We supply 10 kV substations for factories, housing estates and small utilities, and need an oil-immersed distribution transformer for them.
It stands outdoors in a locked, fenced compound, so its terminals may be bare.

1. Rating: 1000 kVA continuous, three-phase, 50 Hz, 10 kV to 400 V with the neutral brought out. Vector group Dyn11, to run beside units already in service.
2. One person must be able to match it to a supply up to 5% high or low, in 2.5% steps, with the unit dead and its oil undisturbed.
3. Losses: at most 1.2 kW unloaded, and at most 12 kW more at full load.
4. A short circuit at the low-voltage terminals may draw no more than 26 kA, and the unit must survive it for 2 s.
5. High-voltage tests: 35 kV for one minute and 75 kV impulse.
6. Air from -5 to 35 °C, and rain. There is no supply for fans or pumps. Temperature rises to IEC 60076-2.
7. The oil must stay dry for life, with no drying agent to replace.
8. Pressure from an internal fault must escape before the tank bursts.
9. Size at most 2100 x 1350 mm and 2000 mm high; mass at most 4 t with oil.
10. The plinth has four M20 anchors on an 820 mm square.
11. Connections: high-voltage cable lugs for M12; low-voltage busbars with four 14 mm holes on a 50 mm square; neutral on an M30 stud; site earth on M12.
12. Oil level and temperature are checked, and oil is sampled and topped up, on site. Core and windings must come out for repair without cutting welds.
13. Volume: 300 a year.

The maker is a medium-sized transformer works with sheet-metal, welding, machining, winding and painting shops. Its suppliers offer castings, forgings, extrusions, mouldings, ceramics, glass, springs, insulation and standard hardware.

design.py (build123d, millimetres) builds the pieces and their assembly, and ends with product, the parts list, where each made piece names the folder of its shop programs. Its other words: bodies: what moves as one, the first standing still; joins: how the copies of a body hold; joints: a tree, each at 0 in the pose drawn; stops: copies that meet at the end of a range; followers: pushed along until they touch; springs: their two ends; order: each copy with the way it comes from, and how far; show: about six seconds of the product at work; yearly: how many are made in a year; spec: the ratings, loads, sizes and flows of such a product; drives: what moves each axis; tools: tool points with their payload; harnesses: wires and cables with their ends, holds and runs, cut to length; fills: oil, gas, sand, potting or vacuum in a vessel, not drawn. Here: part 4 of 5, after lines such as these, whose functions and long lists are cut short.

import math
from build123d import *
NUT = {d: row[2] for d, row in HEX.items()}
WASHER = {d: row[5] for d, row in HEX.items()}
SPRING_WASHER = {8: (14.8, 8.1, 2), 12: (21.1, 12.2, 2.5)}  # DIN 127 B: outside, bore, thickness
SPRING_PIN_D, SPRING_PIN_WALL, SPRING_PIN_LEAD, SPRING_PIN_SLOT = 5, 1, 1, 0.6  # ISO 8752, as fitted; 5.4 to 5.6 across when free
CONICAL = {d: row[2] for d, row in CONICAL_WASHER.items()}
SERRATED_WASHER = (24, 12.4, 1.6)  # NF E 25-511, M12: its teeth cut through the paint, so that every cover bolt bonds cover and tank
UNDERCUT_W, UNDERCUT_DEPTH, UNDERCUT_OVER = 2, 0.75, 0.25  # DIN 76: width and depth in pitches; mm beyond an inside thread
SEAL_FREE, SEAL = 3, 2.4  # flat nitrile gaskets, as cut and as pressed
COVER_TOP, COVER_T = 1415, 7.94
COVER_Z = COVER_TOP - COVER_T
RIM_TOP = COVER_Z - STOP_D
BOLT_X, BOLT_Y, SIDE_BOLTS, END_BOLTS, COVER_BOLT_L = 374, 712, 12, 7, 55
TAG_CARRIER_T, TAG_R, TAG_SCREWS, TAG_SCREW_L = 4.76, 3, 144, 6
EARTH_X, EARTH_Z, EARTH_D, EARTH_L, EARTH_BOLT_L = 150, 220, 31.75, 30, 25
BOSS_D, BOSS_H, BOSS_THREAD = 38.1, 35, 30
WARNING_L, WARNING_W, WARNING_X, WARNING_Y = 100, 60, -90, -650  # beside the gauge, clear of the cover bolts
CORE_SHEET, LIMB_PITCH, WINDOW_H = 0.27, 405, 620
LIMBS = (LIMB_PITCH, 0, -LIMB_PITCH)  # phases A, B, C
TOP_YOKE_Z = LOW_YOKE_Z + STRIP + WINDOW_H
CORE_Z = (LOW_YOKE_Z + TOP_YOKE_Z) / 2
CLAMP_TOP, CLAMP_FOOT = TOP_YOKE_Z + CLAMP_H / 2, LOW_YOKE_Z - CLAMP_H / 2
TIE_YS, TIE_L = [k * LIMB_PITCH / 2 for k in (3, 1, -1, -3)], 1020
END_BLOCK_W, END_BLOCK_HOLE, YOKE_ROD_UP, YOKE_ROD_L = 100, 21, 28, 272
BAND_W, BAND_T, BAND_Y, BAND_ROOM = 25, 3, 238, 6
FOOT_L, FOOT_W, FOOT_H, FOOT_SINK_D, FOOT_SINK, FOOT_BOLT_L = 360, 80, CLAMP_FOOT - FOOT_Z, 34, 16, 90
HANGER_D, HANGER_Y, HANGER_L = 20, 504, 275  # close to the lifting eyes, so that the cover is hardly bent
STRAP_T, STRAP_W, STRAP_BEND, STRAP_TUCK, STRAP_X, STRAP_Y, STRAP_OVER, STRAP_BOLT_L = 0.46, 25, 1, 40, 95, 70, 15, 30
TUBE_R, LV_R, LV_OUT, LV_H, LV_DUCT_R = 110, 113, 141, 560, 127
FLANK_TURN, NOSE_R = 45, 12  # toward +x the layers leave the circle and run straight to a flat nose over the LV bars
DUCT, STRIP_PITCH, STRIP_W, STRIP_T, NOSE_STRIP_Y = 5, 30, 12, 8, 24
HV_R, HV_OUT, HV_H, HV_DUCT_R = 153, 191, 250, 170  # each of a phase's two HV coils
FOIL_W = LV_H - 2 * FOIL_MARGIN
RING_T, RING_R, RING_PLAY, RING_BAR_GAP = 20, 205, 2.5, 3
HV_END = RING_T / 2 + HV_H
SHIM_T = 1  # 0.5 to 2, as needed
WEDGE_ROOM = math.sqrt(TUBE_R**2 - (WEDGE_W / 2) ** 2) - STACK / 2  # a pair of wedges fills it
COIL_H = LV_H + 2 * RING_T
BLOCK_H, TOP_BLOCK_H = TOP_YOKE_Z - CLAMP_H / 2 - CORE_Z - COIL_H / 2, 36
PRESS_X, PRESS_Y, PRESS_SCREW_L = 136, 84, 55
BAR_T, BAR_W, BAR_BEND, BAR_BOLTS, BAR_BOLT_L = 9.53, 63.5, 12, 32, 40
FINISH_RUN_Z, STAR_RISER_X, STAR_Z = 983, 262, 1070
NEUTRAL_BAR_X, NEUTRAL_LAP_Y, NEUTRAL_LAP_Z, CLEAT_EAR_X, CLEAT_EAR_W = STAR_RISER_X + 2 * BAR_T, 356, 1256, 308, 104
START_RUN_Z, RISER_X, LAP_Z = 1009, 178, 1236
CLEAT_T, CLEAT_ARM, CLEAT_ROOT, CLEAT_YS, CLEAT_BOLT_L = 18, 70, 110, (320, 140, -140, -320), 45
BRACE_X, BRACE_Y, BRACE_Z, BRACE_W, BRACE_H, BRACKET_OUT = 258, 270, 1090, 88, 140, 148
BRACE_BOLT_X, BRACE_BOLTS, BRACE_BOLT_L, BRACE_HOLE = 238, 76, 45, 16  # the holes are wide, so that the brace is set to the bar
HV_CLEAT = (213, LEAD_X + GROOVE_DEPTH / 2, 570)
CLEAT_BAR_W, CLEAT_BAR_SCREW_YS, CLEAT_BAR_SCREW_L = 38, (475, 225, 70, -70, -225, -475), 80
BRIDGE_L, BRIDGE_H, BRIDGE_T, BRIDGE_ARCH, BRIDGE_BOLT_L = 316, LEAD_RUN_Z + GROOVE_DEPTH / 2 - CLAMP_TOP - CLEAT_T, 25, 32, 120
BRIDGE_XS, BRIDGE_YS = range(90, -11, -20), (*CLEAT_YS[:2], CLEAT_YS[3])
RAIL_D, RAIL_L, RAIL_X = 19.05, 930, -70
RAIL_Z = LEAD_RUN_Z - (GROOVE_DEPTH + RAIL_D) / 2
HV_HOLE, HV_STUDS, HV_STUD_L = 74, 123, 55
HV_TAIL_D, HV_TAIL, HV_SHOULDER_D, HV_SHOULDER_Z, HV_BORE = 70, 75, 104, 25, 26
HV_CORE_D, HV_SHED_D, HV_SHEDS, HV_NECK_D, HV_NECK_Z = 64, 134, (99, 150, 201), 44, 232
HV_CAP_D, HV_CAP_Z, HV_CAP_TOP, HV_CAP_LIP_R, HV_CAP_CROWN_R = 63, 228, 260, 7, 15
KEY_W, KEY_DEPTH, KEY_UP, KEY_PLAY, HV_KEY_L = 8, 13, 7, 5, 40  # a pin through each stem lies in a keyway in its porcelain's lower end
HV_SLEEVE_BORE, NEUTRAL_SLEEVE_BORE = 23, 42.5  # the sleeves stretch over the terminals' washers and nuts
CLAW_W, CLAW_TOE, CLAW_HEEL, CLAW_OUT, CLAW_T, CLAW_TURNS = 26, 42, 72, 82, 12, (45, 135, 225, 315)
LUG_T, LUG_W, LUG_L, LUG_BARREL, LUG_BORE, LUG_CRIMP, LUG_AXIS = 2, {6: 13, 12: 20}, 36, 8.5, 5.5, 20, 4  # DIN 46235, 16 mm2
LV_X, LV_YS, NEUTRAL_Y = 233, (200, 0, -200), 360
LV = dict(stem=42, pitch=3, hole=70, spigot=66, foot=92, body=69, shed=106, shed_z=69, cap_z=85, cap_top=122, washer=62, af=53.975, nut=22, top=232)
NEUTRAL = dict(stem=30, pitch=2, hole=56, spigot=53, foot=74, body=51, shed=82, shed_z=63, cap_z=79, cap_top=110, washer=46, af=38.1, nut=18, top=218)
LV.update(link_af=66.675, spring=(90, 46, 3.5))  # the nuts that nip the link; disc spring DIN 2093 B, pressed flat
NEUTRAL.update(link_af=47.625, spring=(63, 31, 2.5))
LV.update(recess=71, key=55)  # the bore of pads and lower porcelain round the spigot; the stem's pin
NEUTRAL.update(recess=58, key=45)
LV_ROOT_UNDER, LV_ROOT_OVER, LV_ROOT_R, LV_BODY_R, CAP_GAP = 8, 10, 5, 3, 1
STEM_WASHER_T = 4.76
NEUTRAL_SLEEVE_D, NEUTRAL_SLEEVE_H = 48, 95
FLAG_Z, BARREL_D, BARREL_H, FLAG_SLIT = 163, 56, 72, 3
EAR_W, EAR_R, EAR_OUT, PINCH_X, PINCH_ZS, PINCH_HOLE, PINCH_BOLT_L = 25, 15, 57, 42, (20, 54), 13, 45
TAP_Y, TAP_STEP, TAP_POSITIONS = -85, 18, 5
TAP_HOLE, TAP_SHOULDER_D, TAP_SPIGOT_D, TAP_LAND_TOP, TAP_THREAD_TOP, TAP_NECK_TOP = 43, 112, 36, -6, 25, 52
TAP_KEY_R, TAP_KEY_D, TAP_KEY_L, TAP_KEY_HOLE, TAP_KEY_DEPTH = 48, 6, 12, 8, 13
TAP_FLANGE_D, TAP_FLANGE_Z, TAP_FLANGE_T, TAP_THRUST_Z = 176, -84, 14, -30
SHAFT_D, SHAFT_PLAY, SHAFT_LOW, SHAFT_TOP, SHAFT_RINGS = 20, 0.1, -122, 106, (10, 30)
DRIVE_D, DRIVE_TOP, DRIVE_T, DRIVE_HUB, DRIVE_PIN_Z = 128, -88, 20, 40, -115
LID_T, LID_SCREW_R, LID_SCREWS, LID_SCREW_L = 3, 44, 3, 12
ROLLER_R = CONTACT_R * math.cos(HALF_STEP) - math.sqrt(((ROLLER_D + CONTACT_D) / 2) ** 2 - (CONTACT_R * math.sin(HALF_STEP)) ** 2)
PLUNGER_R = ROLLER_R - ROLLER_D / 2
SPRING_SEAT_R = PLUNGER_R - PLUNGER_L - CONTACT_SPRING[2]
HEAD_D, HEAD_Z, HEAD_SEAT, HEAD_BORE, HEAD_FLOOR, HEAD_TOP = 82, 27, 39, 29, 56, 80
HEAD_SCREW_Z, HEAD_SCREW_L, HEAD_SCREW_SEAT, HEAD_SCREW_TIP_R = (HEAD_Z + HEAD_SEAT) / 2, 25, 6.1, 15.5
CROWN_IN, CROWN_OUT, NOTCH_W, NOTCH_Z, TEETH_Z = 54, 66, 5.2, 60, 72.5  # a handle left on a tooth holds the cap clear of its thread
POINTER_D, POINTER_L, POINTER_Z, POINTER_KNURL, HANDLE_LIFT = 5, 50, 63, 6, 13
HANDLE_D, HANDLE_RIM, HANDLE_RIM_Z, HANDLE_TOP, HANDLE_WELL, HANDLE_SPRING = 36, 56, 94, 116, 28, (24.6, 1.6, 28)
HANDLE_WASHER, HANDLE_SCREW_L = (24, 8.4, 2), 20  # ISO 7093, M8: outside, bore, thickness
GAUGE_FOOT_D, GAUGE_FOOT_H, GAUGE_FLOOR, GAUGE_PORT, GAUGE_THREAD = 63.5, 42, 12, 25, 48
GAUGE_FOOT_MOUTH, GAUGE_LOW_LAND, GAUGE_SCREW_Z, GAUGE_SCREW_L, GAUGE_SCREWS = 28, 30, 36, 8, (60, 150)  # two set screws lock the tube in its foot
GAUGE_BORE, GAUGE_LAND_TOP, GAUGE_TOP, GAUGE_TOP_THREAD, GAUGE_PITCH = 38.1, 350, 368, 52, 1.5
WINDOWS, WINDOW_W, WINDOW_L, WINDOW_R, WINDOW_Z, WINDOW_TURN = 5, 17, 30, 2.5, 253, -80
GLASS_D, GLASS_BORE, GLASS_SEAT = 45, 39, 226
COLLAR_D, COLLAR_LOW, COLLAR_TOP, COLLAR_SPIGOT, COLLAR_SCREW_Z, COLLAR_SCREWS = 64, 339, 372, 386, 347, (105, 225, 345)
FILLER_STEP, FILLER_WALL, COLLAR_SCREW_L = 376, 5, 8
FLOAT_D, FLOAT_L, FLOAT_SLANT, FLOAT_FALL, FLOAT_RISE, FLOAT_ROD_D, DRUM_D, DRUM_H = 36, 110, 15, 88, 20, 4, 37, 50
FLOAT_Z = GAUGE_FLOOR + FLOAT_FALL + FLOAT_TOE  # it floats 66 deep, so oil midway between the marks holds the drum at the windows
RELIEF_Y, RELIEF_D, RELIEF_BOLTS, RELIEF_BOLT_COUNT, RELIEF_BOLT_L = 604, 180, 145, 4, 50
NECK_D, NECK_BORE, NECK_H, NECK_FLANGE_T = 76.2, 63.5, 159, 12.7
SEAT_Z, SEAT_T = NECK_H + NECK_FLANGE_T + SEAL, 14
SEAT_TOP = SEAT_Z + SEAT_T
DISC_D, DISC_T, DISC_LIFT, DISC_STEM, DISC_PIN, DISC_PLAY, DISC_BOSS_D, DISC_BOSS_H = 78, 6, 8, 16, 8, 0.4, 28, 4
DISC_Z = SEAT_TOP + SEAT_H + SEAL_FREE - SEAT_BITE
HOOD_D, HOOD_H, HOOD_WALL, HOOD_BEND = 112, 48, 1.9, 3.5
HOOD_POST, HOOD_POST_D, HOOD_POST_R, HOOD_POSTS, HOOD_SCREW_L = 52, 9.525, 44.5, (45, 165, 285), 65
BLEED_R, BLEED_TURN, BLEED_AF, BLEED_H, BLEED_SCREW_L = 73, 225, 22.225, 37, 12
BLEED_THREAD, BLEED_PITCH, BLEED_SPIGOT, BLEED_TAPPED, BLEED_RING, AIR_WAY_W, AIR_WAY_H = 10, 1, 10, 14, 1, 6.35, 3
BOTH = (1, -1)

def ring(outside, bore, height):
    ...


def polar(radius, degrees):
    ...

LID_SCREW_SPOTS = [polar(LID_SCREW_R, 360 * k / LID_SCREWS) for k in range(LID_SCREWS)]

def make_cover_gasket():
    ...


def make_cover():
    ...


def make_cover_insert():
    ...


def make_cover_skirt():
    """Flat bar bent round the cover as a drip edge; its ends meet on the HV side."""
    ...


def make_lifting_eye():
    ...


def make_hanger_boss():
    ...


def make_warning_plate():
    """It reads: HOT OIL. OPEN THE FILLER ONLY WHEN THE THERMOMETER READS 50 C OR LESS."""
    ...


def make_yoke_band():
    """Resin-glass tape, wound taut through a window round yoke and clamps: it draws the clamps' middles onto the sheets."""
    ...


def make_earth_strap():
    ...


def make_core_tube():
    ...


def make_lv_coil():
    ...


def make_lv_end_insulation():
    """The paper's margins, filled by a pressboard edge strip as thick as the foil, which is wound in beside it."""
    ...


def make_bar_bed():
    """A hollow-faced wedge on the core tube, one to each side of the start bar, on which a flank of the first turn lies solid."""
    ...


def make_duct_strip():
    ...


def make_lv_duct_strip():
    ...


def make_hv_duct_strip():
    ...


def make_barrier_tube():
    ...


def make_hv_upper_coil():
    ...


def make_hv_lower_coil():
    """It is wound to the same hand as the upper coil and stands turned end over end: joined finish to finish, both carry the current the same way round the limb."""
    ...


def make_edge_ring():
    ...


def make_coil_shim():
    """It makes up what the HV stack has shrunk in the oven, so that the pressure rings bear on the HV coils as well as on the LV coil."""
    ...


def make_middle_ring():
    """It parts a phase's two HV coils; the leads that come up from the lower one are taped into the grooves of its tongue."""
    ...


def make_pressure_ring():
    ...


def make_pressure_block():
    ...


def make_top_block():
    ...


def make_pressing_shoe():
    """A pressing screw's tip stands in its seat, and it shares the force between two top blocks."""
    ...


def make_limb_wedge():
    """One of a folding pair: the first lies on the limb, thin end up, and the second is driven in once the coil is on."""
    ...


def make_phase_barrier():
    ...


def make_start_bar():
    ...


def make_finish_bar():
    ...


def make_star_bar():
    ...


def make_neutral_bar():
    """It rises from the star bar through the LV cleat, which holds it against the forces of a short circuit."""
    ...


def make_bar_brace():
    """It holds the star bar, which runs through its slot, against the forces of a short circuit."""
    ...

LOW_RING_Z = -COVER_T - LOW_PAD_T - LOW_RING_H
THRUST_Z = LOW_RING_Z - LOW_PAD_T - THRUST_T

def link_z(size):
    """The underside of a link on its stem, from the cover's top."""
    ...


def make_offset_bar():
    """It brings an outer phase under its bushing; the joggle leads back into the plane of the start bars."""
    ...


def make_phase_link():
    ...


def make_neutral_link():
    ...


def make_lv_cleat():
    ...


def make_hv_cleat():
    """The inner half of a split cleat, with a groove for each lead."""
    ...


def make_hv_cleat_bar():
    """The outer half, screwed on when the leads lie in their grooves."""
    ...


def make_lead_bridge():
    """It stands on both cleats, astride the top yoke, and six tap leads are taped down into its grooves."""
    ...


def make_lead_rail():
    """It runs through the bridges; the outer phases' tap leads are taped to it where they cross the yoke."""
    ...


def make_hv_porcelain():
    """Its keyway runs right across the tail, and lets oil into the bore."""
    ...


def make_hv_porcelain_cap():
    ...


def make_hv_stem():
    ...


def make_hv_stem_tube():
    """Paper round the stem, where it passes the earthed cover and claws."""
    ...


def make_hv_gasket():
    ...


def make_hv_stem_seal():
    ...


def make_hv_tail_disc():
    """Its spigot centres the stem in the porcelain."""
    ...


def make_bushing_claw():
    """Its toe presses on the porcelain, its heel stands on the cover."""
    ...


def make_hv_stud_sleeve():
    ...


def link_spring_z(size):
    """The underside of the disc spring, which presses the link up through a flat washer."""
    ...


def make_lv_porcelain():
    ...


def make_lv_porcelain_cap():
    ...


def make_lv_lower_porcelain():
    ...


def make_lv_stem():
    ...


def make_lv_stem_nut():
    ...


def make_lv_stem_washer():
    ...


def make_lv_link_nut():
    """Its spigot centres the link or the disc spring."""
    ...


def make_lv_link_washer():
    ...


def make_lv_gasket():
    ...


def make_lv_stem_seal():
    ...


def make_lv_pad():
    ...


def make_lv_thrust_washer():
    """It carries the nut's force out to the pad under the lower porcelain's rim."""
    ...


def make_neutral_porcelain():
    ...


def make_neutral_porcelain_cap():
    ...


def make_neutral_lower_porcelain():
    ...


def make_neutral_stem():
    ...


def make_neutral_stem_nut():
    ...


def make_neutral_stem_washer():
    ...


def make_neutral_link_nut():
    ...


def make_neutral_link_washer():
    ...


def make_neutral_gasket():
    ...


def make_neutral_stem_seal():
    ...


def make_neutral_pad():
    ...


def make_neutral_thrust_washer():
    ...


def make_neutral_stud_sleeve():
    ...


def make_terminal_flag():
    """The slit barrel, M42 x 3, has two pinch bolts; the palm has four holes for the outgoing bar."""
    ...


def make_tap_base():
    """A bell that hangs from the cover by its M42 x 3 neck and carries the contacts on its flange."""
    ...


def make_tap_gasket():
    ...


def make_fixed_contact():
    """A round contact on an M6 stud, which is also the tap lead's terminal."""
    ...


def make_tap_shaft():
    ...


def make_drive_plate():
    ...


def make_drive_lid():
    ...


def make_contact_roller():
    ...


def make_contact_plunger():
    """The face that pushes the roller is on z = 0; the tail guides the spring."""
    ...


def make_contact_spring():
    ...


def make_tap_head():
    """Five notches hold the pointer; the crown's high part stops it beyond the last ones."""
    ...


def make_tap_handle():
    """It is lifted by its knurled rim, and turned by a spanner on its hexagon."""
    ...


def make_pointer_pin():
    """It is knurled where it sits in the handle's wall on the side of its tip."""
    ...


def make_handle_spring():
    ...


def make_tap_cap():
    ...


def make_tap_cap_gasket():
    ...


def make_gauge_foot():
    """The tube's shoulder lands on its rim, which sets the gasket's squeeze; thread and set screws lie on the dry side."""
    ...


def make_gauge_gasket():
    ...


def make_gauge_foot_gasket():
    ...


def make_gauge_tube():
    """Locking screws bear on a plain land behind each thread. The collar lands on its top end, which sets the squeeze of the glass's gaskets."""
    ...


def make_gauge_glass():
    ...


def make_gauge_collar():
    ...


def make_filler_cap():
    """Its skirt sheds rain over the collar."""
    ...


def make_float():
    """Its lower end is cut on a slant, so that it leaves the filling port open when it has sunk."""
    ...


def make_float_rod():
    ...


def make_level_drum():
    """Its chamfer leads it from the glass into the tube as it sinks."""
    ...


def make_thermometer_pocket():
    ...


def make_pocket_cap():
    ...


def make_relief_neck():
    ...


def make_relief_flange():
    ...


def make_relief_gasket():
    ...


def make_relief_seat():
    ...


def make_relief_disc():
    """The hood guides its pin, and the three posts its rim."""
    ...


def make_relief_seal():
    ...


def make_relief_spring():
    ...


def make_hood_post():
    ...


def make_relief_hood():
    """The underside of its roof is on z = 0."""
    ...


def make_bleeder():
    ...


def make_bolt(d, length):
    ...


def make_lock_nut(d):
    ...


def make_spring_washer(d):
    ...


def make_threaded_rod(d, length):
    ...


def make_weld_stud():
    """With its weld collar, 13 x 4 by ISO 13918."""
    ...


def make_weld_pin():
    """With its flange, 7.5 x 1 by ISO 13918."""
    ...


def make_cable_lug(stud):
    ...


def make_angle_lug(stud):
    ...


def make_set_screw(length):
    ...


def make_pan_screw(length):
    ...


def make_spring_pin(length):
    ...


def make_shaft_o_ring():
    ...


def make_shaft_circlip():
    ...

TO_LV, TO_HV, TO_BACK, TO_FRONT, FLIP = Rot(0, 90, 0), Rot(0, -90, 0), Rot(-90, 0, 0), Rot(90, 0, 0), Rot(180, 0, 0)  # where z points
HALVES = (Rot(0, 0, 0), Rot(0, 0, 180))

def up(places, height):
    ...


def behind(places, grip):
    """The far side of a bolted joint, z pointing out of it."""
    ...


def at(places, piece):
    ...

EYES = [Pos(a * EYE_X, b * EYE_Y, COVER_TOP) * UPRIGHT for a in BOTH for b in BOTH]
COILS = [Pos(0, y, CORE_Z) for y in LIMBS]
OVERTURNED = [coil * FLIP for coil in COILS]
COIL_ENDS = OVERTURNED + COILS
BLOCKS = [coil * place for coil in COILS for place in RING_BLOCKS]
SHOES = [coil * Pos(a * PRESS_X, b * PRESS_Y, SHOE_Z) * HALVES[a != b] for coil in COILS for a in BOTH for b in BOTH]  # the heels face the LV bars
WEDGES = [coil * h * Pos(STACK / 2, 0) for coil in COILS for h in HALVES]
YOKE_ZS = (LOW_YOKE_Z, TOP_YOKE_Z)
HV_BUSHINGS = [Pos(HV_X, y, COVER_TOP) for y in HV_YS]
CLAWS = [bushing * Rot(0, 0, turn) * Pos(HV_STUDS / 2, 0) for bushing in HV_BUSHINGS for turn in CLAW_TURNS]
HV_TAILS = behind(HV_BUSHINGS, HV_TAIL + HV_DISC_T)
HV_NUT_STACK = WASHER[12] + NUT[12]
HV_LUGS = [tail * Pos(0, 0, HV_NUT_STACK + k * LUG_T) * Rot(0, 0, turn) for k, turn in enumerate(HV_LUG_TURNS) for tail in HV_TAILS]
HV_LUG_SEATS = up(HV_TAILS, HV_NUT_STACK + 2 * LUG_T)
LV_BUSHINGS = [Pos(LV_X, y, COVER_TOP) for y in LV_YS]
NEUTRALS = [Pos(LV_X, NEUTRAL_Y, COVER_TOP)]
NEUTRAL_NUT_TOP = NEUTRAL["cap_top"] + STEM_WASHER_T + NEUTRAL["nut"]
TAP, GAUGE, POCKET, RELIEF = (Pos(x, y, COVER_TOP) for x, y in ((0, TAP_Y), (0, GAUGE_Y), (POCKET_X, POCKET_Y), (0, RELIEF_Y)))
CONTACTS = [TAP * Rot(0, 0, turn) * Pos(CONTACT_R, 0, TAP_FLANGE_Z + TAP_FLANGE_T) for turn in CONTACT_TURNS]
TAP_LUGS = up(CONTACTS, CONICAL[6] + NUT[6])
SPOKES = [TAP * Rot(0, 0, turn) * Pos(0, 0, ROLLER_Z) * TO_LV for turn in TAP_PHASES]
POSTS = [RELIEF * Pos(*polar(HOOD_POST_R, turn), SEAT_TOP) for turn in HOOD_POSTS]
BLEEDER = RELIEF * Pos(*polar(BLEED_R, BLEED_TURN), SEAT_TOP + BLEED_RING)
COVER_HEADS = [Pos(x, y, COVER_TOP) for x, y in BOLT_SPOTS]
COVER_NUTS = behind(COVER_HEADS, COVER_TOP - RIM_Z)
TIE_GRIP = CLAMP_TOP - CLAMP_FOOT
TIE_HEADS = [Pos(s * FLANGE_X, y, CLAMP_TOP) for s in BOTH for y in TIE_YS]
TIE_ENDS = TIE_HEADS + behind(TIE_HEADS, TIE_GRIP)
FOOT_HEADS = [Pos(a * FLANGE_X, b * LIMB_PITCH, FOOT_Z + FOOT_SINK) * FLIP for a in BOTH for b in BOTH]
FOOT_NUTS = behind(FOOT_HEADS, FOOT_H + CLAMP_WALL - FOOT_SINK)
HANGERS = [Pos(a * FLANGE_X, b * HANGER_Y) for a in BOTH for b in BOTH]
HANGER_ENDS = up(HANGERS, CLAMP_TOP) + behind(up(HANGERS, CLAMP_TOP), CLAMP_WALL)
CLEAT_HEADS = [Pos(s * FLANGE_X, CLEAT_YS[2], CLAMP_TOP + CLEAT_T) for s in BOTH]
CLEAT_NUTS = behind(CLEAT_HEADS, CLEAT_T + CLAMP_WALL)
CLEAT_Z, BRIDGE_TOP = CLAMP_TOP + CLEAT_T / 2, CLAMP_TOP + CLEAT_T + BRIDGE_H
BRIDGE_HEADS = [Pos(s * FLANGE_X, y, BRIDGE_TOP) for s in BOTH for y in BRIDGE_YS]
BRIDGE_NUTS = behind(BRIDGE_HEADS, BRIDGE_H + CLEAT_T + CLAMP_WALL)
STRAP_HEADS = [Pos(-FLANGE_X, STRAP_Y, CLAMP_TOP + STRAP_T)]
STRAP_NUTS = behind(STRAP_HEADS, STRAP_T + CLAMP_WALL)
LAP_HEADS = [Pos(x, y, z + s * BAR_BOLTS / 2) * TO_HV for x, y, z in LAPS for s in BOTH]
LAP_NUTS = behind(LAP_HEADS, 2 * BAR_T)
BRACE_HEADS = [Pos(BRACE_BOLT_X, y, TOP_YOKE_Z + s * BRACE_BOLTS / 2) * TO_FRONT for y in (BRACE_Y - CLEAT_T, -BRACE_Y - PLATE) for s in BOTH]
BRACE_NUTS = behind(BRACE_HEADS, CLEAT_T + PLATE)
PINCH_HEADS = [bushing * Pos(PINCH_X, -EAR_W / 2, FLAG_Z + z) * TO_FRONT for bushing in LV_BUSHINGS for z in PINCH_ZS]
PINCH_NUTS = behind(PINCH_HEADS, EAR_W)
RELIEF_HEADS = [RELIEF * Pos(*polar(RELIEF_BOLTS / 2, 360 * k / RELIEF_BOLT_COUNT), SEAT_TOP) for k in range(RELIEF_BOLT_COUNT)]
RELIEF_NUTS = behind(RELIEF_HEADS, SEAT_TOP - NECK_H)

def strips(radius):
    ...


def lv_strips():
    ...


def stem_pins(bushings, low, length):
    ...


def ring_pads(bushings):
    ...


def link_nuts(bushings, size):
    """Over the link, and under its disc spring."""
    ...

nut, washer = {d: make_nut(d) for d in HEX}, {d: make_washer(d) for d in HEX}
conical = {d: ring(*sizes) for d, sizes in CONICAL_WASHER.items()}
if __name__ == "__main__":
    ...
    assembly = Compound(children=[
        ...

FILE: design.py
        *at([Pos(0, s * BAND_Y, z) * TO_FRONT for z in YOKE_ZS for s in BOTH], make_yoke_band()),  # Yoke band
        *at(up(TIE_HEADS, (TIE_L - TIE_GRIP) / 2), make_threaded_rod(16, TIE_L)),  # Tie rod
        *at(TIE_ENDS, washer[16]),  # Tie washer
        *at(up(TIE_ENDS, WASHER[16]), nut[16]),  # Tie nut
        *at(up(TIE_ENDS, WASHER[16] + NUT[16]), make_lock_nut(16)),  # Tie lock nut
        *at(up(FOOT_HEADS, WASHER[12]), make_bolt(12, FOOT_BOLT_L)),  # Foot bolt
        *at(FOOT_HEADS + FOOT_NUTS, washer[12]),  # Foot washer
        *at(up(FOOT_NUTS, WASHER[12]), nut[12]),  # Foot nut
        *at(up(FOOT_NUTS, WASHER[12] + NUT[12]), make_lock_nut(12)),  # Foot lock nut
        Pos(0, STRAP_Y, TOP_YOKE_Z) * make_earth_strap(),  # Earth strap-1
        *at(up(STRAP_HEADS, WASHER[10]), make_bolt(10, STRAP_BOLT_L)),  # Strap bolt
        *at(STRAP_HEADS + STRAP_NUTS, washer[10]),  # Strap washer
        *at(up(STRAP_NUTS, WASHER[10]), nut[10]),  # Strap nut
        *at(up(STRAP_NUTS, WASHER[10] + NUT[10]), make_lock_nut(10)),  # Strap lock nut

        *at(WEDGES + [wedge * Pos(WEDGE_ROOM, 0) * Rot(0, 180, 0) for wedge in WEDGES], make_limb_wedge()),  # Limb wedge
        *at(up(COILS, -COIL_H / 2), make_core_tube()),  # Core tube
        *at([coil * Rot(0, 0, FLANK_TURN) for coil in COIL_ENDS], make_bar_bed()),  # Bar bed
        *at(up(COILS, -FOIL_W / 2), make_lv_coil()),  # LV coil
        *at(up(COILS, -LV_H / 2) + up(COILS, FOIL_W / 2), make_lv_end_insulation()),  # LV end insulation
        *at(lv_strips(), make_lv_duct_strip()),  # LV duct strip
        *at(strips(LV_OUT + STRIP_T / 2), make_duct_strip()),  # Duct strip
        *at(up(COILS, -LV_H / 2), make_barrier_tube()),  # Barrier tube
        *at(COILS, make_hv_upper_coil()),  # HV upper coil
        *at(OVERTURNED, make_hv_lower_coil()),  # HV lower coil
        *at([place for s in BOTH for place in up(strips(HV_DUCT_R), s * (RING_T + HV_H) / 2)], make_hv_duct_strip()),  # HV duct strip
        *at(up(COILS, -RING_T / 2), make_middle_ring()),  # Middle ring
        *at(up(COIL_ENDS, HV_END), make_edge_ring()),  # Edge ring
        *at(up(COIL_ENDS, LV_H / 2 - SHIM_T), make_coil_shim()),  # Coil shim
        *at(up(COILS, -COIL_H / 2) + up(COILS, LV_H / 2), make_pressure_ring()),  # Pressure ring
        *at(up(BLOCKS, -(COIL_H + BLOCK_H) / 2), make_pressure_block()),  # Pressure block
        *at(up(BLOCKS, (COIL_H + TOP_BLOCK_H) / 2), make_top_block()),  # Top block
        *at(SHOES, make_pressing_shoe()),  # Pressing shoe
        *at([Pos(0, s * LIMB_PITCH / 2, CORE_Z) * TO_FRONT for s in BOTH], make_phase_barrier()),  # Phase barrier
        *at([Pos(0, y) for y in LIMBS], make_start_bar()),  # Start bar
        *at([Pos(0, y) for y in LIMBS], make_finish_bar()),  # Finish bar
        Pos(STAR_RISER_X + BAR_T, 0, STAR_Z) * make_star_bar(),  # Star bar-1
        *at([Pos(RISER_X - BAR_T, s * LIMB_PITCH, LAP_Z) * TO_LV * Rot(0, 0, -90 * s) for s in BOTH], make_offset_bar()),  # Offset bar
        *at([Pos(0, y) for y in LV_YS], make_phase_link()),  # Phase link
        Pos(NEUTRAL_BAR_X, NEUTRAL_LAP_Y, STAR_Z) * make_neutral_bar(),  # Neutral bar-1
        Pos(0, NEUTRAL_Y) * make_neutral_link(),  # Neutral link-1
        *at(up(LAP_HEADS, CONICAL[12]), make_bolt(12, BAR_BOLT_L)),  # Bar bolt
        *at(LAP_HEADS + LAP_NUTS, conical[12]),  # Bar washer
        *at(up(LAP_NUTS, CONICAL[12]), nut[12]),  # Bar nut
        *at([Pos(BRACE_X, s * (BRACE_Y - CLEAT_T / 2), BRACE_Z) * TO_FRONT for s in BOTH], make_bar_brace()),  # Bar brace
        *at(up(BRACE_HEADS, CONICAL[12]), make_bolt(12, BRACE_BOLT_L)),  # Brace bolt
        *at(BRACE_HEADS + BRACE_NUTS, conical[12]),  # Brace washer
        *at(up(BRACE_NUTS, CONICAL[12]), nut[12]),  # Brace nut
        Pos(0, 0, CLAMP_TOP) * make_lv_cleat(),  # LV cleat-1
        HALVES[1] * Pos(0, 0, CLAMP_TOP) * make_hv_cleat(),  # HV cleat-1
        *at(up(CLEAT_HEADS, WASHER[10]), make_bolt(10, CLEAT_BOLT_L)),  # Cleat bolt
        *at(CLEAT_HEADS + CLEAT_NUTS, washer[10]),  # Cleat washer
        *at(up(CLEAT_NUTS, WASHER[10]), nut[10]),  # Cleat nut
        *at(up(CLEAT_NUTS, WASHER[10] + NUT[10]), make_lock_nut(10)),  # Cleat lock nut
        *at([Pos(0, y, CLAMP_TOP + CLEAT_T) * TO_FRONT for y in BRIDGE_YS], make_lead_bridge()),  # Lead bridge
        Pos(RAIL_X, 0, RAIL_Z) * TO_BACK * make_lead_rail(),  # Lead rail-1
        *at(up(BRIDGE_HEADS, WASHER[10]), make_bolt(10, BRIDGE_BOLT_L)),  # Bridge bolt
        *at(BRIDGE_HEADS + BRIDGE_NUTS, washer[10]),  # Bridge washer
        *at(up(BRIDGE_NUTS, WASHER[10]), nut[10]),  # Bridge nut
        *at(up(BRIDGE_NUTS, WASHER[10] + NUT[10]), make_lock_nut(10)),  # Bridge lock nut
        Pos(-HV_CLEAT[1] - CLEAT_BAR_W / 2, 0, CLEAT_Z) * TO_BACK * make_hv_cleat_bar(),  # HV cleat bar-1
        *at([Pos(-HV_CLEAT[1] - CLEAT_BAR_W, y, CLEAT_Z) * TO_HV for y in CLEAT_BAR_SCREW_YS], make_bolt(8, CLEAT_BAR_SCREW_L)),  # Cleat bar screw
        *at([Pos(-HV_CLEAT[0], y, CLEAT_Z) * TO_LV for y in CLEAT_BAR_SCREW_YS], nut[8]),  # Cleat bar nut

        Pos(0, 0, RIM_TOP) * make_cover_gasket(),  # Cover gasket-1
        Pos(0, 0, COVER_Z) * make_cover(),  # Cover-1
        Pos(0, 0, COVER_Z) * make_cover_insert(),  # Cover insert-1
        Pos(0, 0, COVER_TOP) * make_cover_skirt(),  # Cover skirt-1
        Pos(WARNING_X, WARNING_Y, COVER_TOP) * make_warning_plate(),  # Warning plate-1
        *at(EYES, make_lifting_eye()),  # Lifting eye
        *at(up(HANGERS, COVER_Z - BOSS_H), make_hanger_boss()),  # Hanger boss
        *at(up(HANGERS, COVER_Z - BOSS_H + BOSS_THREAD), make_threaded_rod(HANGER_D, HANGER_L)),  # Hanger rod
        *at(HANGER_ENDS, washer[HANGER_D]),  # Hanger washer
        *at(up(HANGER_ENDS, WASHER[HANGER_D]), nut[HANGER_D]),  # Hanger nut
        *at(behind(up(HANGERS, COVER_Z), BOSS_H) + up(HANGERS, CLAMP_TOP + WASHER[HANGER_D] + NUT[HANGER_D]), make_lock_nut(HANGER_D)),  # Hanger lock nut
        *at(up(COVER_HEADS, SERRATED_WASHER[2]), make_bolt(12, COVER_BOLT_L)),  # Cover bolt
        *at(COVER_HEADS + COVER_NUTS, ring(*SERRATED_WASHER)),  # Cover washer
        *at(up(COVER_NUTS, SERRATED_WASHER[2]), nut[12]),  # Cover nut

        *at(CLAWS, make_weld_stud()),  # Claw stud
        *at(HV_BUSHINGS, make_hv_gasket()),  # HV gasket
        *at(HV_BUSHINGS, make_hv_porcelain()),  # HV porcelain
        *at(CLAWS, make_bushing_claw()),  # Bushing claw
        *at(up(CLAWS, HV_SHOULDER_Z + CLAW_T), washer[10]),  # Claw washer
        *at(up(CLAWS, HV_SHOULDER_Z + CLAW_T + WASHER[10]), nut[10]),  # Claw nut
        *at(HV_BUSHINGS, make_hv_stem()),  # HV stem
        *stem_pins(HV_BUSHINGS, -HV_TAIL, HV_KEY_L),  # HV stem pin
        *at(up(HV_BUSHINGS, KEY_DEPTH - HV_TAIL), make_hv_stem_tube()),  # HV stem tube
        *at(up(HV_BUSHINGS, HV_NECK_Z), make_hv_stem_seal()),  # HV stem seal
        *at(HV_BUSHINGS, make_hv_porcelain_cap()),  # HV porcelain cap
        *at(behind(HV_BUSHINGS, HV_TAIL), make_hv_tail_disc()),  # HV tail disc
        *at(up(HV_BUSHINGS, HV_CAP_TOP) + HV_TAILS, washer[12]),  # HV stem washer
        *at(up(up(HV_BUSHINGS, HV_CAP_TOP) + HV_TAILS, WASHER[12]), nut[12]),  # HV stem nut
        *at([p for k in (0, 1) for p in up(HV_BUSHINGS, HV_CAP_TOP + HV_NUT_STACK + k * WASHER[12])], washer[12]),  # HV terminal washer
        *at(up(HV_BUSHINGS, HV_CAP_TOP + HV_NUT_STACK + 2 * WASHER[12]), nut[12]),  # HV terminal nut
        *at(HV_LUGS, make_cable_lug(12)),  # HV lead lug
        *at(HV_LUG_SEATS, washer[12]),  # HV lead washer
        *at(up(HV_LUG_SEATS, WASHER[12]), conical[12]),  # HV lead spring washer
        *at(up(HV_LUG_SEATS, WASHER[12] + CONICAL[12]), nut[12]),  # HV lead nut
        *at(up(HV_BUSHINGS, HV_CAP_TOP), make_hv_stud_sleeve()),  # HV stud sleeve

        *at(LV_BUSHINGS, make_lv_gasket()),  # LV gasket
        *at(LV_BUSHINGS, make_lv_porcelain()),  # LV porcelain
        *at(LV_BUSHINGS, make_lv_stem()),  # LV stem
        *at(up(LV_BUSHINGS, LV["cap_z"] - CAP_GAP), make_lv_stem_seal()),  # LV stem seal
        *at(LV_BUSHINGS, make_lv_porcelain_cap()),  # LV porcelain cap
        *at(ring_pads(LV_BUSHINGS), make_lv_pad()),  # LV pad
        *at(up(LV_BUSHINGS, LOW_RING_Z), make_lv_lower_porcelain()),  # LV lower porcelain
        *at(up(LV_BUSHINGS, LV["cap_top"]), make_lv_stem_washer()),  # LV stem washer
        *at(up(LV_BUSHINGS, THRUST_Z), make_lv_thrust_washer()),  # LV thrust washer
        *at(up(LV_BUSHINGS, LV["cap_top"] + STEM_WASHER_T), make_lv_stem_nut()),  # LV stem nut
        *stem_pins(LV_BUSHINGS, LOW_RING_Z, LV["key"]),  # LV stem pin
        *at(link_nuts(LV_BUSHINGS, LV), make_lv_link_nut()),  # LV link nut
        *at(up(LV_BUSHINGS, link_z(LV) - STEM_WASHER_T), make_lv_link_washer()),  # LV link washer

        *at(up(LV_BUSHINGS, link_spring_z(LV)), ring(*LV["spring"])),  # LV spring washer
        *at(up(LV_BUSHINGS, FLAG_Z), make_terminal_flag()),  # Terminal flag
        *at(up(PINCH_HEADS, WASHER[12]), make_bolt(12, PINCH_BOLT_L)),  # Pinch bolt
        *at(PINCH_HEADS + PINCH_NUTS, washer[12]),  # Pinch washer
        *at(up(PINCH_NUTS, WASHER[12]), nut[12]),  # Pinch nut
        *at(NEUTRALS, make_neutral_gasket()),  # Neutral gasket
        *at(NEUTRALS, make_neutral_porcelain()),  # Neutral porcelain
        *at(NEUTRALS, make_neutral_stem()),  # Neutral stem
        *at(up(NEUTRALS, NEUTRAL["cap_z"] - CAP_GAP), make_neutral_stem_seal()),  # Neutral stem seal
        *at(NEUTRALS, make_neutral_porcelain_cap()),  # Neutral porcelain cap
        *at(ring_pads(NEUTRALS), make_neutral_pad()),  # Neutral pad
        *at(up(NEUTRALS, LOW_RING_Z), make_neutral_lower_porcelain()),  # Neutral lower porcelain
        *at(up(NEUTRALS, NEUTRAL["cap_top"]), make_neutral_stem_washer()),  # Neutral stem washer
        *at(up(NEUTRALS, THRUST_Z), make_neutral_thrust_washer()),  # Neutral thrust washer
        *at([p for k in (-1, 0, 1) for p in up(NEUTRALS, NEUTRAL_NUT_TOP + k * NEUTRAL["nut"])], make_neutral_stem_nut()),  # Neutral stem nut
        *stem_pins(NEUTRALS, LOW_RING_Z, NEUTRAL["key"]),  # Neutral stem pin
        *at(link_nuts(NEUTRALS, NEUTRAL), make_neutral_link_nut()),  # Neutral link nut
        *at(up(NEUTRALS, link_z(NEUTRAL) - STEM_WASHER_T), make_neutral_link_washer()),  # Neutral link washer
        *at(up(NEUTRALS, link_spring_z(NEUTRAL)), ring(*NEUTRAL["spring"])),  # Neutral spring washer
        *at(up(NEUTRALS, NEUTRAL["top"] + (NEUTRAL_SLEEVE_D - NEUTRAL_SLEEVE_BORE) / 2 - NEUTRAL_SLEEVE_H), make_neutral_stud_sleeve()),  # Neutral stud sleeve

        TAP * Pos(TAP_KEY_R, 0, -COVER_T) * FLIP * make_weld_pin(),  # Tap key pin-1
        TAP * make_tap_base(),  # Tap base-1
        TAP * Pos(0, 0, -COVER_T - SEAL) * make_tap_gasket(),  # Tap gasket-1
        TAP * make_lv_stem_nut(),  # Tap neck nut-1
        *at(up(CONTACTS, -TAP_FLANGE_T), make_fixed_contact()),  # Fixed contact
        *at(CONTACTS, conical[6]),  # Contact washer
        *at(up(CONTACTS, CONICAL[6]), nut[6]),  # Contact nut
        *at(TAP_LUGS, make_angle_lug(6)),  # Tap lead lug
        *at(up(TAP_LUGS, LUG_T), conical[6]),  # Tap lead washer
        *at(up(TAP_LUGS, LUG_T + CONICAL[6]), nut[6]),  # Tap lead nut
        TAP * make_tap_shaft(),  # Tap shaft-1
        *at([TAP * Pos(0, 0, z) for z in SHAFT_RINGS], make_shaft_o_ring()),  # Shaft O ring
        TAP * Pos(0, 0, TAP_NECK_TOP) * make_shaft_circlip(),  # Shaft circlip-1
        TAP * make_drive_plate(),  # Drive plate-1
        TAP * Pos(DRIVE_HUB / 2, 0, DRIVE_PIN_Z) * TO_LV * make_spring_pin(DRIVE_HUB),  # Drive pin-1
        TAP * Pos(0, 0, DRIVE_TOP) * make_drive_lid(),  # Drive lid-1
        *at([TAP * Pos(*spot, DRIVE_TOP + LID_T) for spot in LID_SCREW_SPOTS], make_pan_screw(LID_SCREW_L)),  # Lid screw
        *at([spoke * TO_HV for spoke in up(SPOKES, ROLLER_R)], make_contact_roller()),  # Contact roller
        *at(up(SPOKES, PLUNGER_R), make_contact_plunger()),  # Contact plunger
        *at(up(SPOKES, SPRING_SEAT_R), make_contact_spring()),  # Contact spring
        TAP * make_tap_head(),  # Tap head-1
        *at([TAP * Pos(0, 0, HEAD_SCREW_Z) * way * Pos(0, 0, HEAD_SCREW_TIP_R + HEAD_SCREW_L) for way in (TO_BACK, TO_FRONT)], make_set_screw(HEAD_SCREW_L)),  # Head set screw
        TAP * make_tap_handle(),  # Tap handle-1
        TAP * Pos(CROWN_OUT / 2 - POINTER_L, 0, POINTER_Z) * TO_LV * make_pointer_pin(),  # Pointer pin-1
        TAP * Pos(0, 0, SHAFT_TOP - HANDLE_SPRING[2]) * make_handle_spring(),  # Handle spring-1
        TAP * Pos(0, 0, SHAFT_TOP) * ring(*HANDLE_WASHER),  # Handle washer-1
        TAP * Pos(0, 0, SHAFT_TOP + HANDLE_WASHER[2]) * make_spring_washer(8),  # Handle lock washer-1
        TAP * Pos(0, 0, SHAFT_TOP + HANDLE_WASHER[2] + SPRING_WASHER[8][2]) * make_bolt(8, HANDLE_SCREW_L),  # Handle screw-1
        TAP * Pos(0, 0, HEAD_SEAT) * make_tap_cap_gasket(),  # Tap cap gasket-1
        TAP * make_tap_cap(),  # Tap cap-1

        GAUGE * make_gauge_foot(),  # Gauge foot-1
        GAUGE * Pos(0, 0, GAUGE_FLOOR) * make_gauge_foot_gasket(),  # Gauge foot gasket-1
        GAUGE * Rot(0, 0, WINDOW_TURN) * make_gauge_tube(),  # Gauge tube-1
        *at([GAUGE * Rot(0, 0, turn) * Pos(GAUGE_THREAD / 2 + GAUGE_SCREW_L, 0, GAUGE_SCREW_Z) * TO_LV for turn in GAUGE_SCREWS], make_set_screw(GAUGE_SCREW_L)),  # Gauge set screw
        *at([GAUGE * Pos(0, 0, z) for z in (GLASS_SEAT, GAUGE_TOP - SEAL)], make_gauge_gasket()),  # Gauge gasket
        GAUGE * Pos(0, 0, GLASS_SEAT + SEAL) * make_gauge_glass(),  # Gauge glass-1
        GAUGE * Pos(0, 0, FLOAT_Z) * make_float(),  # Float-1
        GAUGE * Pos(0, 0, FLOAT_Z) * make_float_rod(),  # Float rod-1
        GAUGE * Pos(0, 0, WINDOW_Z - DRUM_H / 2) * make_level_drum(),  # Level drum-1
        GAUGE * make_gauge_collar(),  # Gauge collar-1
        *at([GAUGE * Rot(0, 0, turn) * Pos(GAUGE_TOP_THREAD / 2 + COLLAR_SCREW_L, 0, COLLAR_SCREW_Z) * TO_LV for turn in COLLAR_SCREWS], make_pan_screw(COLLAR_SCREW_L)),  # Collar screw
        GAUGE * Pos(0, 0, COLLAR_SPIGOT) * make_gauge_foot_gasket(),  # Filler gasket-1
        GAUGE * make_filler_cap(),  # Filler cap-1
        POCKET * make_thermometer_pocket(),  # Thermometer pocket-1
        POCKET * make_pocket_cap(),  # Pocket cap-1

        RELIEF * make_relief_neck(),  # Relief neck-1
        RELIEF * Pos(0, 0, NECK_H) * make_relief_flange(),  # Relief flange-1
        RELIEF * Pos(0, 0, NECK_H + NECK_FLANGE_T) * make_relief_gasket(),  # Relief gasket-1
        RELIEF * Pos(0, 0, SEAT_Z) * make_relief_seat(),  # Relief seat-1
        RELIEF * Pos(0, 0, DISC_Z - SEAL_FREE) * make_relief_seal(),  # Relief seal-1
        RELIEF * Pos(0, 0, DISC_Z) * make_relief_disc(),  # Relief disc-1
        RELIEF * Pos(0, 0, DISC_Z + DISC_T) * make_relief_spring(),  # Relief spring-1
        *at(POSTS, make_hood_post()),  # Hood post
        RELIEF * Pos(0, 0, SEAT_TOP + HOOD_POST) * make_relief_hood(),  # Relief hood-1
        *at(up(POSTS, HOOD_POST + HOOD_WALL), make_bolt(6, HOOD_SCREW_L)),  # Hood screw
        BLEEDER * make_bleeder(),  # Bleeder-1
        BLEEDER * Pos(0, 0, BLEED_H) * ring(10, 6.2, BLEED_RING),  # Bleed sealing ring-1
        BLEEDER * Pos(0, 0, BLEED_H + BLEED_RING) * make_bolt(6, BLEED_SCREW_L),  # Bleed screw-1
        BLEEDER * Pos(0, 0, -BLEED_RING) * ring(14, 10.2, BLEED_RING),  # Bleeder sealing ring-1
        *at(up(RELIEF_HEADS, WASHER[12]), make_bolt(12, RELIEF_BOLT_L)),  # Relief bolt
        *at(RELIEF_HEADS + RELIEF_NUTS, washer[12]),  # Relief washer
        *at(up(RELIEF_NUTS, WASHER[12]), nut[12]),  # Relief nut
    ])


# ---- Product

ABOVE, BELOW, LV_SIDE, HV_SIDE, BACK, FRONT = [0, 0, 1], [0, 0, -1], [1, 0, 0], [-1, 0, 0], [0, 1, 0], [0, -1, 0]
GREY, BROWN, GREEN = "#b9bec6 paint", "#2f1814 glaze", "#3fae8c plastic"


def made(material, finish, *names):
    return {name: {"folder": name.lower().replace(" ", "_"), "material": material, "finish": finish} for name in names}


def bought(part, *names, **more):
    return {name: {"bought": part, **more} for name in names}


def every(name, count, first=1):
    return [f"{name}-{k}" for k in range(first, first + count)]


def lot_of(name, count, n):
    return every(name, count, count * (n - 1) + 1)


def thread(male, d, pitch, start, end, x=0, y=0):
    return {"male": male, "d": d, "pitch": pitch, "from": [x, y, start], "to": [x, y, end]}


def undercut_thread(male, d, pitch, start, shoulder):
    return thread(male, d, pitch, start, shoulder + math.copysign(UNDERCUT_W * pitch, start - shoulder))


def on_cover(x, y, z=0):
    return [x, y, COVER_TOP + z]


def on_tap(radius, degrees, z):
    x, y = polar(radius, degrees)
    return on_cover(x, TAP_Y + y, z)


def radial(degrees):
    return [*polar(1, degrees), 0]


BRASS = {"material": "brass", "finish": "brass"}
STAINLESS = {"material": "stainless steel 304", "finish": "stainless steel"}
SPRING_STAINLESS = {"material": "stainless spring steel 301", "finish": "stainless steel"}
pieces = {
    **made("mild steel S235", GREY, "Base channel", "Gusset", "Pan", "Pan end", "Pan drain end", "Locating pin", "Corner post", "Collar side", "Collar end", "Rim side",
           "Rim end", "Side gasket stop", "End gasket stop", "Side fin rod", "End fin rod", "Plate carrier", "Drain nipple", "Cover", "Cover skirt", "Lifting eye",
           "Hanger boss", "Gauge foot", "Thermometer pocket", "Relief neck", "Relief flange", "Pan knee", "Side frame bar", "End frame bar",
           "Side gasket keeper", "End gasket keeper", "Side fin wall", "End fin wall", "Corner strip"),
    **made("structural steel S355", GREY, "Lifting hook"),
    **made("stainless steel 304", GREY, "Cover insert"),
    **made("stainless steel 304", "stainless steel", "Earth boss", "Relief spring", "Handle spring"),
    **made("stainless steel 17-4PH", "stainless steel", "Pointer pin"),
    **made("spring steel", "spring steel", "Contact spring"),
    **made("mild steel S235", "#7a2e22 paint", "Lower clamp", "Upper clamp", "Clamp stiffener", "Hanger rib", "Brace bracket", "Pressing boss", "Pressing shoe"),
    **made("grain-oriented electrical steel", "dark grey electrical steel", "Bottom yoke", "Top yoke", "Outer limb", "Centre limb"),
    **made("copper winding", "copper", "LV coil", "HV upper coil", "HV lower coil"),
    **made("insulation winding", "#b98d55 plastic", "Core tube", "Barrier tube", "HV stem tube", "LV end insulation"),
    **made("insulation winding", "#d9d4b8 plastic", "Yoke band"),  # resin-glass tape
    **made("pressboard", "#b98d55 plastic", "Clamp liner", "Phase barrier", "LV pad", "Neutral pad"),
    **made("laminated pressboard", "#b98d55 plastic", "Duct strip", "LV duct strip", "HV duct strip", "Edge ring", "Middle ring", "Pressure ring", "Bar bed", "Coil shim"),
    **made("densified wood", "beech", "Core foot", "End block", "Pressure block", "Top block", "Limb wedge", "LV cleat", "HV cleat", "HV cleat bar", "Lead bridge", "Bar brace"),
    **made("laminated busbar copper", "tin", "Phase link", "Neutral link"),
    **made("copper ETP", "silver", "Contact roller", "Fixed contact"),
    **made("copper ETP", "copper", "Start bar", "Finish bar"),
    **made("copper ETP", "tin", "Star bar", "Neutral bar", "Offset bar", "Earth strap", "LV stem", "Neutral stem"),
    **made("brass CC754S", "tin", "Terminal flag"),
    **made("brass C360", "tin", "LV stem nut", "Neutral stem nut", "LV link nut", "Neutral link nut", "Bleeder"),
    **made("brass C360", "brass", "Contact plunger"),
    **made("brass C260", "tin", "LV stem washer", "Neutral stem washer", "LV link washer", "Neutral link washer", "LV thrust washer", "Neutral thrust washer"),
    **made("brass C260", "brass", "HV stem", "Rating plate"),
    "Tap neck nut": {"folder": "lv_stem_nut", "material": "brass C360", "finish": "tin"},
    **made("porcelain", BROWN, "HV porcelain", "HV porcelain cap", "LV porcelain", "LV porcelain cap", "LV lower porcelain", "Neutral porcelain",
           "Neutral porcelain cap", "Neutral lower porcelain"),
    **made("rubber NBR", "black rubber", "Cover gasket", "HV gasket", "HV stem seal", "LV gasket", "LV stem seal", "Neutral gasket", "Neutral stem seal", "Tap gasket",
           "Tap cap gasket", "Gauge foot gasket", "Gauge gasket", "Relief gasket", "Relief seal", "Foot pad"),
    "Filler gasket": {"folder": "gauge_foot_gasket", "material": "rubber NBR", "finish": "black rubber"},
    **made("silicone", GREEN, "HV stud sleeve", "Neutral stud sleeve"),
    **made("phenolic laminate", "#5a3320 plastic", "Tap base", "Tap shaft", "Drive plate", "Drive lid", "HV tail disc", "Lead rail"),
    **made("aluminium 6061-T6", "aluminium", "Bushing claw", "Tap head", "Tap handle", "Tap cap", "Pocket cap", "Float rod", "Relief seat", "Relief disc", "Hood post"),
    **made("aluminium 3003-H14", "aluminium", "Relief hood"),
    **made("aluminium 3003-H14", "#f2c230 paint", "Warning plate"),
    **made("aluminium 6061-T6", "#bfc1be paint", "Gauge tube", "Gauge collar"),
    **made("aluminium 6061-T6", "#ddd8c4 paint", "Filler cap"),
    **made("borosilicate glass 3.3", "clear", "Gauge glass"),
    **made("foam", "black plastic", "Float"),  # closed-cell nitrile
    **made("aluminium 6061-T6", "#1f4f9e paint", "Level drum"),
    **bought(f"ISO4017 M16x{PRESS_SCREW_L}", "Pressing screw"),
    **bought(f"ISO4017 M12x{COVER_BOLT_L}", "Cover bolt", **STAINLESS),
    **bought(f"ISO4017 M12x{FOOT_BOLT_L}", "Foot bolt"),
    **bought(f"ISO4017 M12x{BAR_BOLT_L}", "Bar bolt"),
    **bought(f"ISO4017 M12x{BRACE_BOLT_L}", "Brace bolt"),
    **bought(f"ISO4017 M12x{PINCH_BOLT_L}", "Pinch bolt", **STAINLESS),
    **bought(f"ISO4017 M12x{RELIEF_BOLT_L}", "Relief bolt", **STAINLESS),
    **bought(f"ISO4017 M12x{EARTH_BOLT_L}", "Earth bolt", **STAINLESS),
    **bought(f"ISO4017 M10x{CLEAT_BOLT_L}", "Cleat bolt"),
    **bought(f"ISO4017 M10x{BRIDGE_BOLT_L}", "Bridge bolt"),
    **bought(f"ISO4017 M10x{STRAP_BOLT_L}", "Strap bolt"),
    **bought(f"ISO4017 M8x{HANDLE_SCREW_L}", "Handle screw", **STAINLESS),
    **bought(f"ISO4017 M6x{HOOD_SCREW_L}", "Hood screw", **STAINLESS),
    **bought(f"ISO4017 M6x{BLEED_SCREW_L}", "Bleed screw", **STAINLESS),
    **bought(f"ISO7045 M4x{TAG_SCREW_L}", "Plate screw", **STAINLESS),
    **bought(f"ISO7045 M4x{COLLAR_SCREW_L}", "Collar screw", **STAINLESS),
    **bought(f"ISO7045 M4x{LID_SCREW_L}", "Lid screw", material="PA6", finish="white plastic"),
    **bought(f"ISO4017 M8x{CLEAT_BAR_SCREW_L}", "Cleat bar screw", material="PA6-GF30", finish="white plastic"),
    **bought("ISO4032 M8", "Cleat bar nut", material="PA6-GF30", finish="white plastic"),
    **bought(f"ISO4026 M6x{GAUGE_SCREW_L}", "Gauge set screw", **STAINLESS),
    **bought(f"ISO4026 M6x{HEAD_SCREW_L}", "Head set screw", **STAINLESS),
    **bought(f"ROD M16x{YOKE_ROD_L}", "Yoke rod"),
    **bought(f"ROD M16x{TIE_L}", "Tie rod"),
    **bought(f"ROD M{HANGER_D}x{HANGER_L}", "Hanger rod"),
    **bought(f"ISO4032 M{HANGER_D}", "Hanger nut"),
    **bought(f"ISO4035 M{HANGER_D}", "Hanger lock nut"),
    **bought("ISO4032 M16", "Yoke nut", "Tie nut"),
    **bought("ISO4035 M16", "Yoke lock nut", "Tie lock nut", "Pressing lock nut"),
    **bought("ISO4032 M12", "Foot nut", "Bar nut", "Brace nut"),
    **bought("ISO4035 M12", "Foot lock nut"),
    **bought("ISO4032 M12", "Cover nut", "Pinch nut", "Relief nut", **STAINLESS),
    **bought("ISO4032 M12", "HV stem nut", "HV terminal nut", "HV lead nut", **BRASS),
    **bought("ISO4032 M10", "Cleat nut", "Bridge nut", "Strap nut"),
    **bought("ISO4035 M10", "Cleat lock nut", "Bridge lock nut", "Strap lock nut"),
    **bought("ISO4032 M10", "Claw nut", **STAINLESS),
    **bought("ISO4032 M6", "Contact nut", "Tap lead nut", **BRASS),
    **bought(f"ISO7089 M{HANGER_D}", "Hanger washer"),
    **bought("ISO7089 M16", "Yoke washer", "Tie washer"),
    **bought("ISO7089 M12", "Foot washer"),
    **bought("ISO7089 M12", "Pinch washer", "Relief washer", "Earth washer", **STAINLESS),
    **bought("ISO7089 M12", "HV stem washer", "HV terminal washer", "HV lead washer", **BRASS),
    **bought("ISO7089 M10", "Cleat washer", "Bridge washer", "Strap washer"),
    **bought("ISO7089 M10", "Claw washer", **STAINLESS),
    **bought("serrated contact washer NF E 25-511 M12, 12.4 x 24 x 1.6, A2", "Cover washer", grams=4.2, **STAINLESS),
    **bought("large or penny washer ISO7093 M8, 24 x 2, zinc steel", "Handle washer", material="zinc steel", finish="zinc steel", grams=6.2),
    **bought("spring lock washer M12, DIN 127 B, 12.2 x 21.1 x 2.5, A2", "Earth lock washer", grams=4, **STAINLESS),
    **bought("spring lock washer M8, DIN 127 B, 8.1 x 14.8 x 2, A2", "Handle lock washer", grams=1.6, **STAINLESS),
    **bought("conical spring washer DIN 6796 M12, 13 x 29 x 3", "Bar washer", "Brace washer", "HV lead spring washer", material="spring steel", finish="zinc steel", grams=12),
    **bought("conical spring washer DIN 6796 M6, 6.4 x 14 x 1.5", "Contact washer", "Tap lead washer", material="spring steel", finish="zinc steel", grams=1.4),
    **bought("disc spring washer DIN 2093 B 90, 46 x 90 x 3.5, stainless", "LV spring washer", grams=130, **SPRING_STAINLESS),
    **bought("disc spring washer DIN 2093 B 63, 31 x 63 x 2.5, stainless", "Neutral spring washer", grams=46, **SPRING_STAINLESS),
    **bought("compression cable lug DIN 46235, 16 mm2, M12, tinned copper", "HV lead lug", "Earth link lug", material="copper", finish="tin", grams=12),
    **bought("compression cable lug, angled 90 degrees, 16 mm2, M6, tinned copper", "Tap lead lug", material="copper", finish="tin", grams=10),
    **bought(f"slotted spring pin ISO 8752 {SPRING_PIN_D} x {DRIVE_HUB}, heavy duty, 17.54 kN", "Drive pin", material="spring steel", finish="oiled spring steel", grams=3.7),
    **bought(f"slotted spring pin ISO 8752 {SPRING_PIN_D} x {HV_KEY_L}, stainless", "HV stem pin", grams=3.7, **SPRING_STAINLESS),
    **bought(f"slotted spring pin ISO 8752 {SPRING_PIN_D} x {LV['key']}, stainless", "LV stem pin", grams=5.1, **SPRING_STAINLESS),
    **bought(f"slotted spring pin ISO 8752 {SPRING_PIN_D} x {NEUTRAL['key']}, stainless", "Neutral stem pin", grams=4.2, **SPRING_STAINLESS),
    **bought("ORING 16x2.5", "Shaft O ring", material="rubber NBR"),
    **bought("shaft circlip DIN 471 20 x 1.2, groove 19 x 1.3", "Shaft circlip", material="spring steel", finish="blackened spring steel", grams=1.3, flexible=True),
    **bought(f"drawn-arc weld stud M10 x {HV_STUD_L}, ISO 13918 PD, steel 4.8", "Claw stud", material="mild steel S235", finish=GREY, grams=30),
    **bought(f"capacitor-discharge weld pin {TAP_KEY_D} x {TAP_KEY_L}, ISO 13918 UT, steel 4.8", "Tap key pin", material="mild steel S235", finish=GREY, grams=2.8),
    **bought("flat sealing ring DIN 7603 27 x 32 x 2, copper", "Drain sealing ring", material="copper", finish="copper", grams=4.1),
    **bought("flat sealing ring DIN 7603 6 x 10 x 1, copper", "Bleed sealing ring", material="copper", finish="copper", grams=0.4),
    **bought("flat sealing ring DIN 7603 10 x 14 x 1, aluminium", "Bleeder sealing ring", material="aluminium", finish="aluminium", grams=0.2),
    **bought("screw plug DIN908 G3/4, steel, hexagon socket 12", "Drain plug", material="mild steel S235", finish="zinc steel", grams=80),
    **bought("ball valve G3/4, female, lever, DN 20, 30 bar", "Drain valve body", material="brass", finish="nickel", grams=260),
    **bought("ball valve G3/4, female, lever, DN 20, 30 bar", "Drain valve lever", material="steel", finish="red", grams=70),
}
